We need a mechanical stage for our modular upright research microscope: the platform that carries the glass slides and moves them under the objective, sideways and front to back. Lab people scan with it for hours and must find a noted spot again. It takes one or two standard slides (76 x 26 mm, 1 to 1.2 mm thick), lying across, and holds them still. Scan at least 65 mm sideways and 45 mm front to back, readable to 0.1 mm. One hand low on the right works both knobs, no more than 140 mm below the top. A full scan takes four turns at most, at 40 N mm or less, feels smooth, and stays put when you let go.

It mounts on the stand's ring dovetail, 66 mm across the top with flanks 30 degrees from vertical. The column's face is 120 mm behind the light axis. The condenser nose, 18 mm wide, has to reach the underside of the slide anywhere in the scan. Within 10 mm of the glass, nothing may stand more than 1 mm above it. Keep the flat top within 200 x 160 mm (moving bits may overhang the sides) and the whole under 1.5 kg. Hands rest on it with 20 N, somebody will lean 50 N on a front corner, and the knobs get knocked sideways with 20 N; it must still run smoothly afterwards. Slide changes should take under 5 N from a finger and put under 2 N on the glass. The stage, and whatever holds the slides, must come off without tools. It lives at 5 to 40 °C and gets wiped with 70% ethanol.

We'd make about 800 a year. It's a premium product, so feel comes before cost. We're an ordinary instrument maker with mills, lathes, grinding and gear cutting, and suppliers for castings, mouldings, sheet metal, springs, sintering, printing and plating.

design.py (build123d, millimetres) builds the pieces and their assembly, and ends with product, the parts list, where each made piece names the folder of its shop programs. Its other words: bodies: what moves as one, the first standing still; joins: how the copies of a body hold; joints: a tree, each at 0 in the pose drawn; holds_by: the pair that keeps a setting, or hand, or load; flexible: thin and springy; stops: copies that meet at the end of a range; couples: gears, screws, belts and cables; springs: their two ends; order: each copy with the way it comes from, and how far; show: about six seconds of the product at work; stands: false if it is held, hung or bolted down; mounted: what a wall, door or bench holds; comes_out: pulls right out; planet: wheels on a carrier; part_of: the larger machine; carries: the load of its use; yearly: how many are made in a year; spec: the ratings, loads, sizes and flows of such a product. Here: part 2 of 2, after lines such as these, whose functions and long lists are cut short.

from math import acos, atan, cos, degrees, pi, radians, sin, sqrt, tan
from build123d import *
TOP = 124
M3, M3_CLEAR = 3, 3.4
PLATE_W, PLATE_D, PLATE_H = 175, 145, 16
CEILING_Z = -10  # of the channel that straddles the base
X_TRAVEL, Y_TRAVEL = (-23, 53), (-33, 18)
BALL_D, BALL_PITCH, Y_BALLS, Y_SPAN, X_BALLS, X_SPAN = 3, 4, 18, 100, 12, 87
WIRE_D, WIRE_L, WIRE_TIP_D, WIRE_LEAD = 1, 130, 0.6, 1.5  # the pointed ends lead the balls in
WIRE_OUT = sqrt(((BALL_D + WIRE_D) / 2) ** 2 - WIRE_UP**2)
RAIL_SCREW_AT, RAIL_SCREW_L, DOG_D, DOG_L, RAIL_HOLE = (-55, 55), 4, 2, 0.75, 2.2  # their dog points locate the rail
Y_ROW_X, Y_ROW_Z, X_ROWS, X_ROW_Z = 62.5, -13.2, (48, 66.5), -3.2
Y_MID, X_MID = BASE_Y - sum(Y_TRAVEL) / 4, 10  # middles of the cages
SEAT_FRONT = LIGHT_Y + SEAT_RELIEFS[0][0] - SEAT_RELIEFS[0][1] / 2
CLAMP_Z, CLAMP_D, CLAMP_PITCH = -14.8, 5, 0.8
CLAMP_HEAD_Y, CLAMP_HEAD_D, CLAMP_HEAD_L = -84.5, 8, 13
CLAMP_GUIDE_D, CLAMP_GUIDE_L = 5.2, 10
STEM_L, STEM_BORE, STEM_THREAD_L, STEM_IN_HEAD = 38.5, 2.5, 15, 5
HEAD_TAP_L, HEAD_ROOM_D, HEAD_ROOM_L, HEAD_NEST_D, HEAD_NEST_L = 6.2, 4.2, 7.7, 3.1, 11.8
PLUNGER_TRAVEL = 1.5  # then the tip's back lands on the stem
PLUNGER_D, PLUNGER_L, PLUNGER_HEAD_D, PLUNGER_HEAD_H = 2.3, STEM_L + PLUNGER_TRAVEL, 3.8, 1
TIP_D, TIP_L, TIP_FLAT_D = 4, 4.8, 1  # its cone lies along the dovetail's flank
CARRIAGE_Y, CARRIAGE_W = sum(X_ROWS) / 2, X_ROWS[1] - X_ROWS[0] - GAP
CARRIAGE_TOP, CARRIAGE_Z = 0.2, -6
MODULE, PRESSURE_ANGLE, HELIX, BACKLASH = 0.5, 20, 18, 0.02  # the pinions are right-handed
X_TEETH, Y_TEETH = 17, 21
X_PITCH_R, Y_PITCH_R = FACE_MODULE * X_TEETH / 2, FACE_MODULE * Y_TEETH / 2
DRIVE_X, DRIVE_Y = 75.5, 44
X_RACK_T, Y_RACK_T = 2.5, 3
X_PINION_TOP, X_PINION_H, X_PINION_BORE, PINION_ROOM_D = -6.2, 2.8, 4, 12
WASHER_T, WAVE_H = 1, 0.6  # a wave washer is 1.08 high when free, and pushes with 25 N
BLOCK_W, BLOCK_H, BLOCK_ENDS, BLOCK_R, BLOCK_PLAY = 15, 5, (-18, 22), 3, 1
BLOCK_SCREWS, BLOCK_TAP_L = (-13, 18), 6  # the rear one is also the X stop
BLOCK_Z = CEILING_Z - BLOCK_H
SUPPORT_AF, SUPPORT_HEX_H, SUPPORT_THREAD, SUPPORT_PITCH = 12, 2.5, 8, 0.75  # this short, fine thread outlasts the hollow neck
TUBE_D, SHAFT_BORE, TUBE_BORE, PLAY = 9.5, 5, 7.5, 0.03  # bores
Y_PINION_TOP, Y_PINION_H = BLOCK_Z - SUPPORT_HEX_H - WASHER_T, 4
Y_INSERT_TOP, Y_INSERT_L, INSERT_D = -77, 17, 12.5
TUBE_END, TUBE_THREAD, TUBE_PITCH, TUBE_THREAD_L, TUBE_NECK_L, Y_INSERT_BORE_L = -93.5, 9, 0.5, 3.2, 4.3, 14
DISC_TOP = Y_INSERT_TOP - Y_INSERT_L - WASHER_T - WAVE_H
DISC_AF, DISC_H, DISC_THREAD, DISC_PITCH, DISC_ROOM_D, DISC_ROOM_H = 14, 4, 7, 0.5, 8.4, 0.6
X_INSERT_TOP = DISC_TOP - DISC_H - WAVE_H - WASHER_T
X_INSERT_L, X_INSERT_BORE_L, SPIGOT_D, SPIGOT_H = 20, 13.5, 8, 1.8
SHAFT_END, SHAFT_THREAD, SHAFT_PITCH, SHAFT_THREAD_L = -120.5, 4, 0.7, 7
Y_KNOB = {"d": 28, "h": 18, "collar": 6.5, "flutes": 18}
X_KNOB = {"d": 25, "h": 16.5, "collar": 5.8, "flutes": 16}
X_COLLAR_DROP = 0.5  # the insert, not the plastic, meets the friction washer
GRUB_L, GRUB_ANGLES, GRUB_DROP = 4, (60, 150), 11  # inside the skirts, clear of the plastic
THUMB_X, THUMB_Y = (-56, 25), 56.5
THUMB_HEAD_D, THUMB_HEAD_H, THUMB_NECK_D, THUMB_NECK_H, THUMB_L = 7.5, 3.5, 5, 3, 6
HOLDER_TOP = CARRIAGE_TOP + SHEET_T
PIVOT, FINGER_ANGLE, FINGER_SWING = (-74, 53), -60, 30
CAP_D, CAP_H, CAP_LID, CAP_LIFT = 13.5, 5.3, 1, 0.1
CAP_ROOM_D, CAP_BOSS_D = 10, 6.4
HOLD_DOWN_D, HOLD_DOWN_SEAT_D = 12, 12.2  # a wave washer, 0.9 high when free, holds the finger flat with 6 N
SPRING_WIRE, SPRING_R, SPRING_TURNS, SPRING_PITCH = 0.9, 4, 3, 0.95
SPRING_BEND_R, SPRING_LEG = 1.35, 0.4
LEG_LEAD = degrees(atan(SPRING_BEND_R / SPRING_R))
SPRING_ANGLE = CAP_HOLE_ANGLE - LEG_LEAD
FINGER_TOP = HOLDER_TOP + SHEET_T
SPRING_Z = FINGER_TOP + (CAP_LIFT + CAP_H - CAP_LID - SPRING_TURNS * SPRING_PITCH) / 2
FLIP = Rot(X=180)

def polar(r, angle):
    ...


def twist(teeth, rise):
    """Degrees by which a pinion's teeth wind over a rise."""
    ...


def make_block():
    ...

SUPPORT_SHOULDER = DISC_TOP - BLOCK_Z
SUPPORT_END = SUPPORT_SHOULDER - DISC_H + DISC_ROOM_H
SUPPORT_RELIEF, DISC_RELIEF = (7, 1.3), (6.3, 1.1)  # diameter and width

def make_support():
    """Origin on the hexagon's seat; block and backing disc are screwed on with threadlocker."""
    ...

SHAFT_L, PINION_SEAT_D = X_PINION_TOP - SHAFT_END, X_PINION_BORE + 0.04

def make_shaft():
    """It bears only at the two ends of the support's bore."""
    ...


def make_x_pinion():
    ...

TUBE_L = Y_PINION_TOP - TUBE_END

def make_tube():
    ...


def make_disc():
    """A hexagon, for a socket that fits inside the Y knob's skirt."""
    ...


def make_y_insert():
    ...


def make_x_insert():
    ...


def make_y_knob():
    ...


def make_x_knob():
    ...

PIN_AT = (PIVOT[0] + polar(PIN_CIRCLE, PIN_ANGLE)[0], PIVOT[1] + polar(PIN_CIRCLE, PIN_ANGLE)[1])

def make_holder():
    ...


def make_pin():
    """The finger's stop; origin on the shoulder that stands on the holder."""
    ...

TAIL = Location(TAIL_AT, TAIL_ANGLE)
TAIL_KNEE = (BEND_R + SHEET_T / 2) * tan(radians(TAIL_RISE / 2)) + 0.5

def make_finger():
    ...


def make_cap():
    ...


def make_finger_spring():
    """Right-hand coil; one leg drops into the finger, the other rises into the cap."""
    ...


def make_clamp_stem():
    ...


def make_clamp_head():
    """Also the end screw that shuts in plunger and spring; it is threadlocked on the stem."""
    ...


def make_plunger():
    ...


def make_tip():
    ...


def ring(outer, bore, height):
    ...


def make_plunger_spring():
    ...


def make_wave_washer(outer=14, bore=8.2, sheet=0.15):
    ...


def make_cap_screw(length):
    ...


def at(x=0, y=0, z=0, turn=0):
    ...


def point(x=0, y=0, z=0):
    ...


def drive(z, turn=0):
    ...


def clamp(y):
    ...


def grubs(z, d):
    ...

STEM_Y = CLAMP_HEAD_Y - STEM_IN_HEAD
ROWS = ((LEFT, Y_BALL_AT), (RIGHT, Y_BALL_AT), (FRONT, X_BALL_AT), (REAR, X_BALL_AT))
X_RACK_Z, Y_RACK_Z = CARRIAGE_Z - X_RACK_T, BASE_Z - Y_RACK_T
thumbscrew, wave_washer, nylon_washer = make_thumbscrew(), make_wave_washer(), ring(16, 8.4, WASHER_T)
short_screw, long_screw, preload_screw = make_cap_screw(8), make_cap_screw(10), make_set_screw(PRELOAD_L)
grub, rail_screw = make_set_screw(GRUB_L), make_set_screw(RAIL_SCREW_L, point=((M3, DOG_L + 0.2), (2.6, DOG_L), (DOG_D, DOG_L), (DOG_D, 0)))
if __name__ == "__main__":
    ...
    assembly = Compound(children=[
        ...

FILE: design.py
        drive(BLOCK_Z) * make_block(),  # Drive block-1
        drive(BLOCK_Z) * Pos(0, BLOCK_SCREWS[0]) * FLIP * long_screw,  # Block screw-1
        drive(BLOCK_Z) * Pos(0, BLOCK_SCREWS[1]) * FLIP * make_cap_screw(12),  # X stop screw-1
        drive(BLOCK_Z) * make_support(),  # Support-1
        drive(CEILING_Z) * ring(10, 5.3, WASHER_T),  # X thrust washer-1
        drive(X_PINION_TOP) * make_shaft(),  # X shaft-1
        drive(X_PINION_TOP, 90 + twist(X_TEETH, X_PINION_TOP - X_RACK_Z)) * make_x_pinion(),  # X pinion-1
        drive(Y_PINION_TOP) * nylon_washer,  # Y thrust washer-1
        drive(Y_PINION_TOP, 180 + twist(Y_TEETH, Y_PINION_TOP - Y_RACK_Z)) * make_tube(),  # Y pinion tube-1
        drive(Y_INSERT_TOP) * make_y_insert(),  # Y knob insert-1
        drive(Y_INSERT_TOP) * make_y_knob(),  # Y knob-1
        *[place * grub for place in grubs(Y_INSERT_TOP - GRUB_DROP, TUBE_D - PLAY)],  # Y set screw
        drive(DISC_TOP) * make_disc(),  # Backing disc-1
        *[drive(z) * wave_washer for z in (DISC_TOP, X_INSERT_TOP + WASHER_T)],  # Wave washer
        *[drive(z) * nylon_washer for z in (DISC_TOP + WAVE_H, X_INSERT_TOP)],  # Friction washer
        drive(X_INSERT_TOP) * make_x_insert(),  # X knob insert-1
        drive(X_INSERT_TOP - X_COLLAR_DROP) * make_x_knob(),  # X knob-1
        *[place * grub for place in grubs(X_INSERT_TOP - GRUB_DROP, SHAFT_THREAD)],  # X set screw
        clamp(STEM_Y) * make_clamp_stem(),  # Clamp stem-1
        clamp(CLAMP_HEAD_Y) * make_clamp_head(),  # Clamp head-1
        clamp(STEM_Y) * make_plunger(),  # Plunger-1
        clamp(STEM_Y + PLUNGER_L) * make_tip(),  # Plunger tip-1
        clamp(CLAMP_HEAD_Y - HEAD_NEST_L) * make_plunger_spring(),  # Plunger spring-1
        at(z=CARRIAGE_TOP) * make_holder(),  # Slide holder-1
        *[at(x, THUMB_Y, HOLDER_TOP) * thumbscrew for x in THUMB_X],  # Thumbscrew
        at(*PIN_AT, HOLDER_TOP) * make_pin(),  # Stop pin-1
        at(*PIVOT, HOLDER_TOP, FINGER_ANGLE) * make_finger(),  # Finger-1
        at(*PIVOT, SPRING_Z, SPRING_ANGLE) * make_finger_spring(),  # Finger spring-1
        at(*PIVOT, HOLDER_TOP) * make_cap(),  # Pivot cap-1
        at(*PIVOT, FINGER_TOP) * make_wave_washer(HOLD_DOWN_D, CAP_ROOM_D),  # Finger washer-1
    ])


def copies(name, first, last):
    return [f"{name}-{i}" for i in range(first, last + 1)]


def made(folder, material, finish, **more):
    return {"folder": folder, "material": material, "finish": finish, **more}


def thread(male, d, pitch, z0, z1, x=0, y=0):
    return {"male": male, "d": d, "pitch": pitch, "from": [x, y, z0], "to": [x, y, z1]}


def put(*names, way=(0, 0, 1), travel=20):
    return {"put": list(names), "from": list(way), "travel": travel}


def lay(*names, way, then):
    """Into a groove of the plate from its channel, so that no glue is wiped along the race."""
    return {"put": list(names), "path": [[5 * v for v in way], [20 * v for v in then]]}


def rail_race(k, wires, way, then):
    """Two wires are bonded to the rail in a gauge and cured; the dog points then locate it in its groove."""
    return [{"group": f"rail {k}", "steps": [{"put": [f"Adjusting rail-{k}"]}, put(*wires, way=way)]}, lay(f"@rail {k}", way=way, then=then),
            put(*copies("Rail screw", 2 * k - 1, 2 * k), way=[-v for v in way], travel=30)]


def ball_row(k, cage, way):
    """Wires, pin, cage and balls go on base or carriage from the side; grease holds cage and balls meanwhile."""
    wires, balls = copies("Race wire", 2 * k + 7, 2 * k + 8), copies("Ball", FIRST_BALL[k - 1], FIRST_BALL[k] - 1)
    return [put(*names, way=way) for names in (wires, [f"Cage pin-{k}"], [cage], balls)]


def set_screws(axis):
    return [put(f"{axis} set screw-{i + 1}", way=(*polar(1, angle), 0)) for i, angle in enumerate(GRUB_ANGLES)]


ALUMINIUM, BRASS, STAINLESS, BLACK = "aluminium 6061-T6", "brass C360", "stainless steel 304", "#1c1b1b anodised aluminium"
RIVET_BRASS, SPRING_STEEL, ACETAL = "brass C260", "stainless spring steel 301", "acetal (POM)"
DOWN, PLUS_X, MINUS_X, PLUS_Y, MINUS_Y, UP = (0, 0, -1), (1, 0, 0), (-1, 0, 0), (0, 1, 0), (0, -1, 0), (0, 0, 1)
X_FEED, Y_FEED = -radians(X_PITCH_R), radians(Y_PITCH_R)  # mm a degree
X_TURNS, Y_TURNS = sorted(s / X_FEED for s in X_TRAVEL), sorted(s / Y_FEED for s in Y_TRAVEL)
LEG_R = sqrt(SPRING_R**2 + SPRING_BEND_R**2)
LOWER_LEG, UPPER_LEG = [[p + q for p, q in zip(PIVOT, polar(LEG_R, SPRING_ANGLE + side * LEG_LEAD))] for side in (-1, 1)]
TAIL_GRIP = list((at(*PIVOT, HOLDER_TOP, FINGER_ANGLE) * TAIL * Pos(TAIL_KNEE + 2.5, 0, 4.3)).position)
BALL_SPIN = degrees(0.5 / (WIRE_OUT * BALL_D / (BALL_D + WIRE_D)))  # degrees a mm of travel
FIRST_BALL = [1 + sum(len(balls) for _, balls in ROWS[:k]) for k in range(5)]
# Each ball: its name, axis, place, way of turning and the moving wire that it rolls on
ROLLING = [(f"Ball-{FIRST_BALL[k] + i}", "YYXX"[k], list((place * Pos(x)).position), (-1, 1, -1, 1)[k], f"Race wire-{(1, 3, 13, 15)[k]}")
           for k, (place, balls) in enumerate(ROWS) for i, x in enumerate(balls)]
NYLON_WASHER = {"bought": "plastic washer M8, 8.4 x 16 x 1, thin, nylon", "material": "pa66", "finish": "white nylon", "grams": 0.166}

product = {
    "name": "Mechanical microscope stage with slide holder",
    "yearly": 800,
    "stands": False,
    "mounted": ["Base-1"],
    "part_of": "upright microscope",
    "pieces": {
        "Base": made("base", ALUMINIUM, BLACK, threads=[{"male": False, "d": CLAMP_D, "pitch": CLAMP_PITCH, "from": [0, CLAMP_GUIDE_L - PLATE_D / 2, CLAMP_Z], "to": [0, SEAT_FRONT, CLAMP_Z]}]),
        "Upper plate": made("plate", ALUMINIUM, BLACK),
        "Carriage": made("carriage", ALUMINIUM, BLACK, threads=[thread(False, M3, 0.5, CARRIAGE_Z, CARRIAGE_TOP, x, THUMB_Y - CARRIAGE_Y) for x in THUMB_X]),
        "Y vernier": made("vernier", ALUMINIUM, BLACK),
        "Drive block": made("block", ALUMINIUM, BLACK, threads=[thread(False, SUPPORT_THREAD, SUPPORT_PITCH, 0, BLOCK_H)]),
        "Race wire": made("wire", "bearing steel 100Cr6", "bright steel"),
        "Adjusting rail": made("rail", SPRING_STEEL, "bright steel"),
        "Y ball cage": made("y_cage", "brass C260", "brass"),
        "X ball cage": made("x_cage", "brass C260", "brass"),
        "X rack": made("x_rack", BRASS, "nickel"),
        "Y rack": made("y_rack", BRASS, "nickel"),
        "Support": made("support", BRASS, "brass", threads=[thread(True, SUPPORT_THREAD, SUPPORT_PITCH, SUPPORT_RELIEF[1], BLOCK_H),
                                                            thread(True, DISC_THREAD, DISC_PITCH, SUPPORT_SHOULDER - DISC_RELIEF[1], SUPPORT_END)]),
        "X shaft": made("shaft", "stainless steel 303", "stainless steel", threads=[thread(True, SHAFT_THREAD, SHAFT_PITCH, -SHAFT_L, SHAFT_THREAD_L - SHAFT_L)]),
        "X pinion": made("x_pinion", "alloy steel 42CrMo4", "blackened steel"),
        "Y pinion tube": made("tube", "free-cutting steel 11SMnPb30", "chrome", threads=[thread(True, TUBE_THREAD, TUBE_PITCH, -TUBE_L, TUBE_THREAD_L - TUBE_L)]),
        "Backing disc": made("disc", BRASS, "brass", threads=[thread(False, DISC_THREAD, DISC_PITCH, 0, DISC_ROOM_H - DISC_H)]),
        "Y knob insert": made("y_insert", BRASS, "brass", threads=[thread(False, TUBE_THREAD, TUBE_PITCH, -Y_INSERT_BORE_L, -Y_INSERT_L)]),
        "X knob insert": made("x_insert", BRASS, "brass", threads=[thread(False, SHAFT_THREAD, SHAFT_PITCH, -X_INSERT_BORE_L, -X_INSERT_L)]),
        "Y knob": made("y_knob", "ABS", "black plastic"),
        "X knob": made("x_knob", "ABS", "black plastic"),
        "Clamp stem": made("clamp_stem", BRASS, "chrome", threads=[thread(True, CLAMP_D, CLAMP_PITCH, 0, STEM_IN_HEAD), thread(True, CLAMP_D, CLAMP_PITCH, STEM_L - STEM_THREAD_L, STEM_L)]),
        "Clamp head": made("clamp_head", BRASS, "chrome", threads=[thread(False, CLAMP_D, CLAMP_PITCH, 0, -HEAD_TAP_L)]),
        "Plunger": made("plunger", STAINLESS, "stainless steel"),
        "Plunger tip": made("tip", ACETAL, "white plastic"),
        "Plunger spring": made("plunger_spring", SPRING_STEEL, "stainless steel"),
        "Slide holder": made("holder", STAINLESS, "stainless steel"),
        "Finger": made("finger", STAINLESS, "stainless steel"),
        "Finger spring": made("finger_spring", SPRING_STEEL, "stainless steel", flexible=True),
        "Pivot cap": made("cap", RIVET_BRASS, "chrome", set=True),
        "Stop pin": made("pin", STAINLESS, "stainless steel", set=True),
        "Thumbscrew": made("thumbscrew", BRASS, "chrome", threads=[thread(True, M3, 0.5, -1, -THUMB_L)]),
        "Ball": {"bought": "BALL 3"},
        "Cage pin": {"bought": "slotted spring pin ISO 8752 1.5 x 8, heavy duty, 1.58 kN", "material": "spring steel", "finish": "oiled spring steel", "grams": 0.066, "flexible": True},
        "Preload screw": {"bought": "ISO4026 M3x3"},
        "Rail screw": {"bought": "dog point set screw ISO 4028 M3 x 4", "material": "alloy steel", "finish": "blackened steel", "grams": 0.13,
                       "threads": [thread(True, M3, 0.5, 0, DOG_L - RAIL_SCREW_L)]},
        "Y set screw": {"bought": "ISO4026 M3x4"},
        "X set screw": {"bought": "ISO4026 M3x4"},
        "Vernier screw": {"bought": "ISO4762 M3x8"},
        "Y rack screw": {"bought": "ISO4762 M3x8"},
        "X rack screw": {"bought": "ISO10642 M3x6"},
        "Block screw": {"bought": "ISO4762 M3x10"},
        "Y stop screw": {"bought": "ISO4762 M3x10"},
        "X stop screw": {"bought": "ISO4762 M3x12"},
        "X thrust washer": {"bought": "NYLON M5"},
        "Y thrust washer": NYLON_WASHER,
        "Friction washer": NYLON_WASHER,
        "Wave washer": {"bought": "wave spring washer 8 x 14 x 0.15, for 8 mm shaft, 25 N", "material": "spring steel", "finish": "bright steel", "grams": 0.119, "flexible": True},
        "Finger washer": {"bought": "wave spring washer 10 x 12 x 0.15, 6 N", "material": SPRING_STEEL, "finish": "stainless steel", "grams": 0.04, "flexible": True},
    },
    # The drive's washers may turn with either neighbour, and each cage floats on its own
    "bodies": {
        "base": ["Base-1"],
        "plate": ["Upper plate-1", *copies("Race wire", 1, 8), *copies("Adjusting rail", 1, 2), *copies("Preload screw", 1, 8), *copies("Rail screw", 1, 4),
                  "Drive block-1", "Block screw-1", "X stop screw-1", "Support-1", "Backing disc-1", "X thrust washer-1", "Y thrust washer-1",
                  *copies("Wave washer", 1, 2), *copies("Friction washer", 1, 2)],
        "carriage": ["Carriage-1", *copies("Race wire", 13, 16), *copies("Cage pin", 3, 4), "X rack-1", *copies("X rack screw", 1, 2), "Slide holder-1",
                     "Stop pin-1", "Pivot cap-1", "Finger washer-1", "Finger spring-1"],
        "Y cages": copies("Y ball cage", 1, 2),
        "X cages": copies("X ball cage", 1, 2),
        **{ball: [ball] for ball, *_ in ROLLING},
        **{screw: [screw] for screw in copies("Thumbscrew", 1, 2)},
        "Y drive": ["Y pinion tube-1", "Y knob insert-1", "Y knob-1", *copies("Y set screw", 1, 2)],
        "X drive": ["X shaft-1", "X pinion-1", "X knob insert-1", "X knob-1", *copies("X set screw", 1, 2)],
        "finger": ["Finger-1"],
        "clamp screw": ["Clamp stem-1", "Clamp head-1", "Plunger spring-1"],
        "plunger": ["Plunger-1", "Plunger tip-1"],
    },
    # Threadlocker on preload screws, support, backing disc and clamp head is not listed
    "joins": [
        *[[name, "Adjusting rail-1", "glue"] for name in copies("Race wire", 1, 2)],
        *[[name, "Upper plate-1", "glue"] for name in copies("Race wire", 3, 6)],
        *[[name, "Adjusting rail-2", "glue"] for name in copies("Race wire", 7, 8)],
        *[[name, "Base-1", "glue"] for name in copies("Race wire", 9, 12)],
        *[[name, "Carriage-1", "glue"] for name in copies("Race wire", 13, 16)],
        *[[name, "Base-1", "press"] for name in copies("Cage pin", 1, 2)],
        *[[name, "Carriage-1", "press"] for name in copies("Cage pin", 3, 4)],
        ["X pinion-1", "X shaft-1", "press"],  # on a knurl that is made but not drawn
        ["Plunger tip-1", "Plunger-1", "press"],
        ["Stop pin-1", "Slide holder-1", "stake"],
        ["Pivot cap-1", "Slide holder-1", "stake"],
        # The inserts' knurls are made but not drawn
        ["Y knob-1", "Y knob insert-1", "overmould"],
        ["X knob-1", "X knob insert-1", "overmould"],
    ],
    "joints": [
        {"name": "Y", "type": "slide", "on": "base", "moves": "plate", "at": point(0, Y_MID, Y_ROW_Z), "axis": PLUS_Y, "range": Y_TRAVEL},
        {"name": "X", "type": "slide", "on": "plate", "moves": "carriage", "at": point(X_MID, CARRIAGE_Y, X_ROW_Z), "axis": PLUS_X, "range": X_TRAVEL},
        {"name": "Y cages", "type": "slide", "on": "base", "moves": "Y cages", "at": point(0, Y_MID, Y_ROW_Z), "axis": PLUS_Y, "range": [s / 2 for s in Y_TRAVEL]},
        {"name": "X cages", "type": "slide", "on": "plate", "moves": "X cages", "at": point(X_MID, CARRIAGE_Y, X_ROW_Z), "axis": PLUS_X, "range": [s / 2 for s in X_TRAVEL]},
        {"name": "Y knob", "type": "hinge", "on": "plate", "moves": "Y drive", "at": point(DRIVE_X, DRIVE_Y, Y_PINION_TOP), "axis": UP, "range": Y_TURNS,
         "holds_by": ["Friction washer-1", "Y knob insert-1"]},
        {"name": "X knob", "type": "hinge", "on": "plate", "moves": "X drive", "at": point(DRIVE_X, DRIVE_Y, X_PINION_TOP), "axis": UP, "range": X_TURNS,
         "holds_by": ["Friction washer-2", "X knob insert-1"]},
        {"name": "finger", "type": "hinge", "on": "carriage", "moves": "finger", "at": point(*PIVOT, HOLDER_TOP), "axis": DOWN, "range": [0, FINGER_SWING]},
        # Inward, the carrier's dovetail stops it near -720; off the microscope, its thread runs out at -1440
        {"name": "clamp", "type": "screw", "on": "base", "moves": "clamp screw", "at": point(0, -PLATE_D / 2, CLAMP_Z), "axis": MINUS_Y, "pitch": CLAMP_PITCH,
         "range": [-1440, 10080], "comes_out": True},
        *[{"name": f"thumbscrew {i + 1}", "type": "screw", "on": "carriage", "moves": f"Thumbscrew-{i + 1}", "at": point(x, THUMB_Y, HOLDER_TOP), "axis": UP,
           "pitch": 0.5, "range": [0, 3420], "comes_out": True} for i, x in enumerate(THUMB_X)],
        *[{"name": ball, "type": "hinge", "on": f"{axis} cages", "moves": ball, "at": centre, "axis": UP} for ball, axis, centre, *_ in ROLLING],
        {"name": "plunger", "type": "slide", "on": "clamp screw", "moves": "plunger", "at": point(0, STEM_Y, CLAMP_Z), "axis": MINUS_Y, "range": [0, PLUNGER_TRAVEL]},
    ],
    "stops": [
        *[{"joint": "Y", "at": end, "between": ["Upper plate-1", "Y stop screw-1"]} for end in Y_TRAVEL],
        *[{"joint": "X", "at": end, "between": ["Carriage-1", "X stop screw-1"]} for end in X_TRAVEL],
        *[{"joint": "finger", "at": end, "between": ["Finger-1", "Stop pin-1"]} for end in (0, FINGER_SWING)],
        {"joint": "plunger", "at": 0, "between": ["Plunger-1", "Clamp stem-1"]},
        {"joint": "plunger", "at": PLUNGER_TRAVEL, "between": ["Plunger tip-1", "Clamp stem-1"]},
    ],
    "couples": [
        {"follows": "Y", "drive": "Y knob", "ratio": Y_FEED, "between": ["Y rack-1", "Y pinion tube-1"]},
        {"follows": "X", "drive": "X knob", "ratio": X_FEED, "between": ["X rack-1", "X pinion-1"]},
        {"follows": "Y cages", "drive": "Y", "ratio": 0.5, "between": ["Ball-1", "Race wire-1"], "friction": True, "planet": True},
        {"follows": "X cages", "drive": "X", "ratio": 0.5, "between": [f"Ball-{FIRST_BALL[2]}", "Race wire-13"], "friction": True, "planet": True},
        *[{"follows": ball, "drive": axis, "ratio": way * BALL_SPIN, "between": [ball, race], "friction": True, "planet": True} for ball, axis, _, way, race in ROLLING],
    ],
    "springs": [
        {"copy": "Finger spring-1", "from": ["carriage", point(*UPPER_LEG, FINGER_TOP + CAP_H)], "to": ["finger", point(*LOWER_LEG, FINGER_TOP - 1)]},
        {"copy": "Plunger spring-1", "from": ["clamp screw", point(0, CLAMP_HEAD_Y - HEAD_NEST_L, CLAMP_Z)], "to": ["plunger", point(0, STEM_Y - PLUNGER_HEAD_H, CLAMP_Z)]},
    ],
    "order": [
        {"put": ["Base-1"]},
        *ball_row(1, "Y ball cage-1", MINUS_X),
        *ball_row(2, "Y ball cage-2", PLUS_X),
        {"group": "plate", "steps": [
            {"put": ["Upper plate-1"]},
            lay(*copies("Race wire", 3, 4), way=MINUS_X, then=DOWN),
            lay(*copies("Race wire", 5, 6), way=PLUS_Y, then=UP),
            *rail_race(1, copies("Race wire", 1, 2), PLUS_X, DOWN),
            *rail_race(2, copies("Race wire", 7, 8), MINUS_Y, UP),
            {"group": "carriage", "steps": [
                {"put": ["Carriage-1"]},
                put("X rack-1", way=DOWN),
                put(*copies("X rack screw", 1, 2), way=DOWN),
                *ball_row(3, "X ball cage-1", MINUS_Y),
                *ball_row(4, "X ball cage-2", PLUS_Y)]},
            put("@carriage", way=PLUS_X, travel=170),
            put(*copies("Preload screw", 5, 8), way=PLUS_Y)]},
        put("@plate", way=MINUS_Y, travel=160),
        put(*copies("Preload screw", 1, 4), way=MINUS_X, travel=30),
        put("Y stop screw-1", way=DOWN),
        {"group": "drive", "steps": [
            {"put": ["Drive block-1"]},
            put("Support-1", way=DOWN),
            put("X thrust washer-1"),
            {"group": "X shaft", "steps": [{"put": ["X shaft-1"]}, put("X pinion-1")]},
            put("@X shaft", travel=120),
            put("Y thrust washer-1", way=DOWN, travel=110),
            put("Y pinion tube-1", way=DOWN, travel=110),
            # Each knob is moulded over its insert, not slid on
            {"group": "Y knob", "steps": [{"put": ["Y knob insert-1"]}, put("Y knob-1", travel=30)]},
            put("@Y knob", way=DOWN, travel=50),
            *[put(name, way=DOWN, travel=30) for name in ("Friction washer-1", "Wave washer-1", "Backing disc-1", "Wave washer-2", "Friction washer-2")],
            {"group": "X knob", "steps": [{"put": ["X knob insert-1"]}, put("X knob-1", travel=30)]},
            put("@X knob", way=DOWN, travel=30),
            *set_screws("Y"), *set_screws("X")]},
        {"put": ["@drive"], "path": [[X_RACK_T * tan(radians(HELIX)), 0, -X_RACK_T], [0, 0, -20]]},  # along the slanted teeth
        put("Block screw-1", "X stop screw-1", way=DOWN),
        put("Y rack-1", way=MINUS_X, travel=5),
        put(*copies("Y rack screw", 1, 3), way=DOWN),
        put("Y vernier-1", way=DOWN, travel=25),
        put(*copies("Vernier screw", 1, 2), way=DOWN),
        {"group": "clamp screw", "steps": [
            {"put": ["Clamp stem-1"]},
            put("Plunger-1", way=MINUS_Y, travel=50),
            put("Plunger tip-1", way=PLUS_Y),
            put("Plunger spring-1", way=MINUS_Y),
            put("Clamp head-1", way=MINUS_Y)]},
        put("@clamp screw", way=MINUS_Y, travel=30),
        {"group": "holder", "steps": [
            {"put": ["Slide holder-1"]},
            put("Stop pin-1"), put("Finger-1"), put("Finger spring-1"), put("Finger washer-1"), put("Pivot cap-1")]},
        put("@holder"),
        put(*copies("Thumbscrew", 1, 2)),
    ],
    "show": [
        {"move": {"finger": FINGER_SWING}, "seconds": 0.7},
        {"move": {"finger": 0}, "seconds": 0.7},
        {"move": {"X knob": X_TURNS[0]}, "seconds": 1.2},
        {"move": {"Y knob": Y_TURNS[0]}, "seconds": 0.9},
        {"move": {"X knob": X_TURNS[1]}, "seconds": 1.4},
        {"move": {"Y knob": Y_TURNS[1]}, "seconds": 1},
        {"move": {"X knob": 0, "Y knob": 0}, "seconds": 0.7},
    ],
    "carries": [{"on": ["Upper plate-1"], "newtons": 20}],
    "spec": {
        "grams": 1220,
        "mates": [],  # the slide lies in an open, sprung nest, and the dovetail follows no standard
        "wetted": [],
        "meets": ["water", "ethanol"],
        "range_c": [5, 40],
        "work": [
            {"drive": "X knob", "by": "finger", "out": "X", "travel": 76, "newtons": 1},
            {"drive": "Y knob", "by": "finger", "out": "Y", "travel": 51, "newtons": 1}],
        "acts": [
            {"act": "push the sprung tip back on the dovetail", "joint": "plunger", "from": 0, "to": PLUNGER_TRAVEL, "grip": "Plunger tip-1",
             "at": point(0, STEM_Y + PLUNGER_L + TIP_L, CLAMP_Z), "hold": "Base-1", "by": ["Plunger spring-1"], "curve": [[0, 3.3], [PLUNGER_TRAVEL, 7.4]], "source": "worked"},
            {"act": "tighten the clamp screw", "joint": "clamp", "from": 2160, "to": -720, "grip": "Clamp head-1", "at": point(0, CLAMP_HEAD_Y - CLAMP_HEAD_L / 2, CLAMP_Z),
             "hold": "Base-1", "by": ["Plunger spring-1", ["Clamp stem-1", "Base-1"], "the carrier's dovetail"],
             "curve": [[2160, 3], [10, 3], [0, 5], [-675, 8], [-720, 300]], "source": "worked"},
            {"act": "tighten a thumbscrew", "joint": "thumbscrew 2", "from": 3060, "to": 0, "grip": "Thumbscrew-2",
             "at": point(THUMB_X[1], THUMB_Y, HOLDER_TOP + THUMB_NECK_H + THUMB_HEAD_H / 2), "hold": "Carriage-1", "by": [["Thumbscrew-2", "Slide holder-1"]],
             "curve": [[3060, 2], [20, 2], [0, 100]], "source": "worked"},
            {"act": "open the finger", "joint": "finger", "from": 0, "to": FINGER_SWING, "grip": "Finger-1", "at": TAIL_GRIP, "hold": "Base-1",
             "by": ["Finger spring-1", "Finger washer-1"], "curve": [[0, 2], [FINGER_SWING, 3.8]], "source": "worked"},
            {"act": "push a slide against the pads", "mate": "slide", "hold": "Slide holder-1", "by": ["glass sliding on the plate"],
             "curve": [[0, 0.02], [29.5, 0.02], [30, 0.5]], "source": "worked"},
            {"act": "let the finger close on the slide", "joint": "finger", "from": FINGER_SWING, "to": 21, "grip": "Finger-1", "at": TAIL_GRIP, "hold": "Base-1",
             "by": ["Finger spring-1", "Finger washer-1"], "curve": [[FINGER_SWING, -3], [21, -2.4]], "source": "worked"},
            {"act": "scan in Y", "joint": "Y knob", "from": Y_TURNS[0], "to": Y_TURNS[1], "grip": "Y knob-1",
             "at": point(DRIVE_X, DRIVE_Y, Y_INSERT_TOP - Y_KNOB["collar"] - Y_KNOB["h"] / 2), "hold": "Base-1",
             "by": ["Wave washer-1", ["Friction washer-1", "Y knob insert-1"], ["Y thrust washer-1", "Y pinion tube-1"], "grease"],
             "curve": [[Y_TURNS[0], 32], [Y_TURNS[0] + 5, 27], [Y_TURNS[1] - 1, 27], [Y_TURNS[1], 60]], "source": "worked"},
            {"act": "scan in X", "joint": "X knob", "from": X_TURNS[0], "to": X_TURNS[1], "grip": "X knob-1",
             "at": point(DRIVE_X, DRIVE_Y, X_KNOB["h"] / 2 - TOP), "hold": "Base-1",
             "by": ["Wave washer-2", ["Friction washer-2", "X knob insert-1"], ["X thrust washer-1", "X pinion-1"], "grease"],
             "curve": [[X_TURNS[0], 27], [X_TURNS[0] + 5, 23], [X_TURNS[1] - 1, 23], [X_TURNS[1], 60]], "source": "worked"},
        ],
    },
}
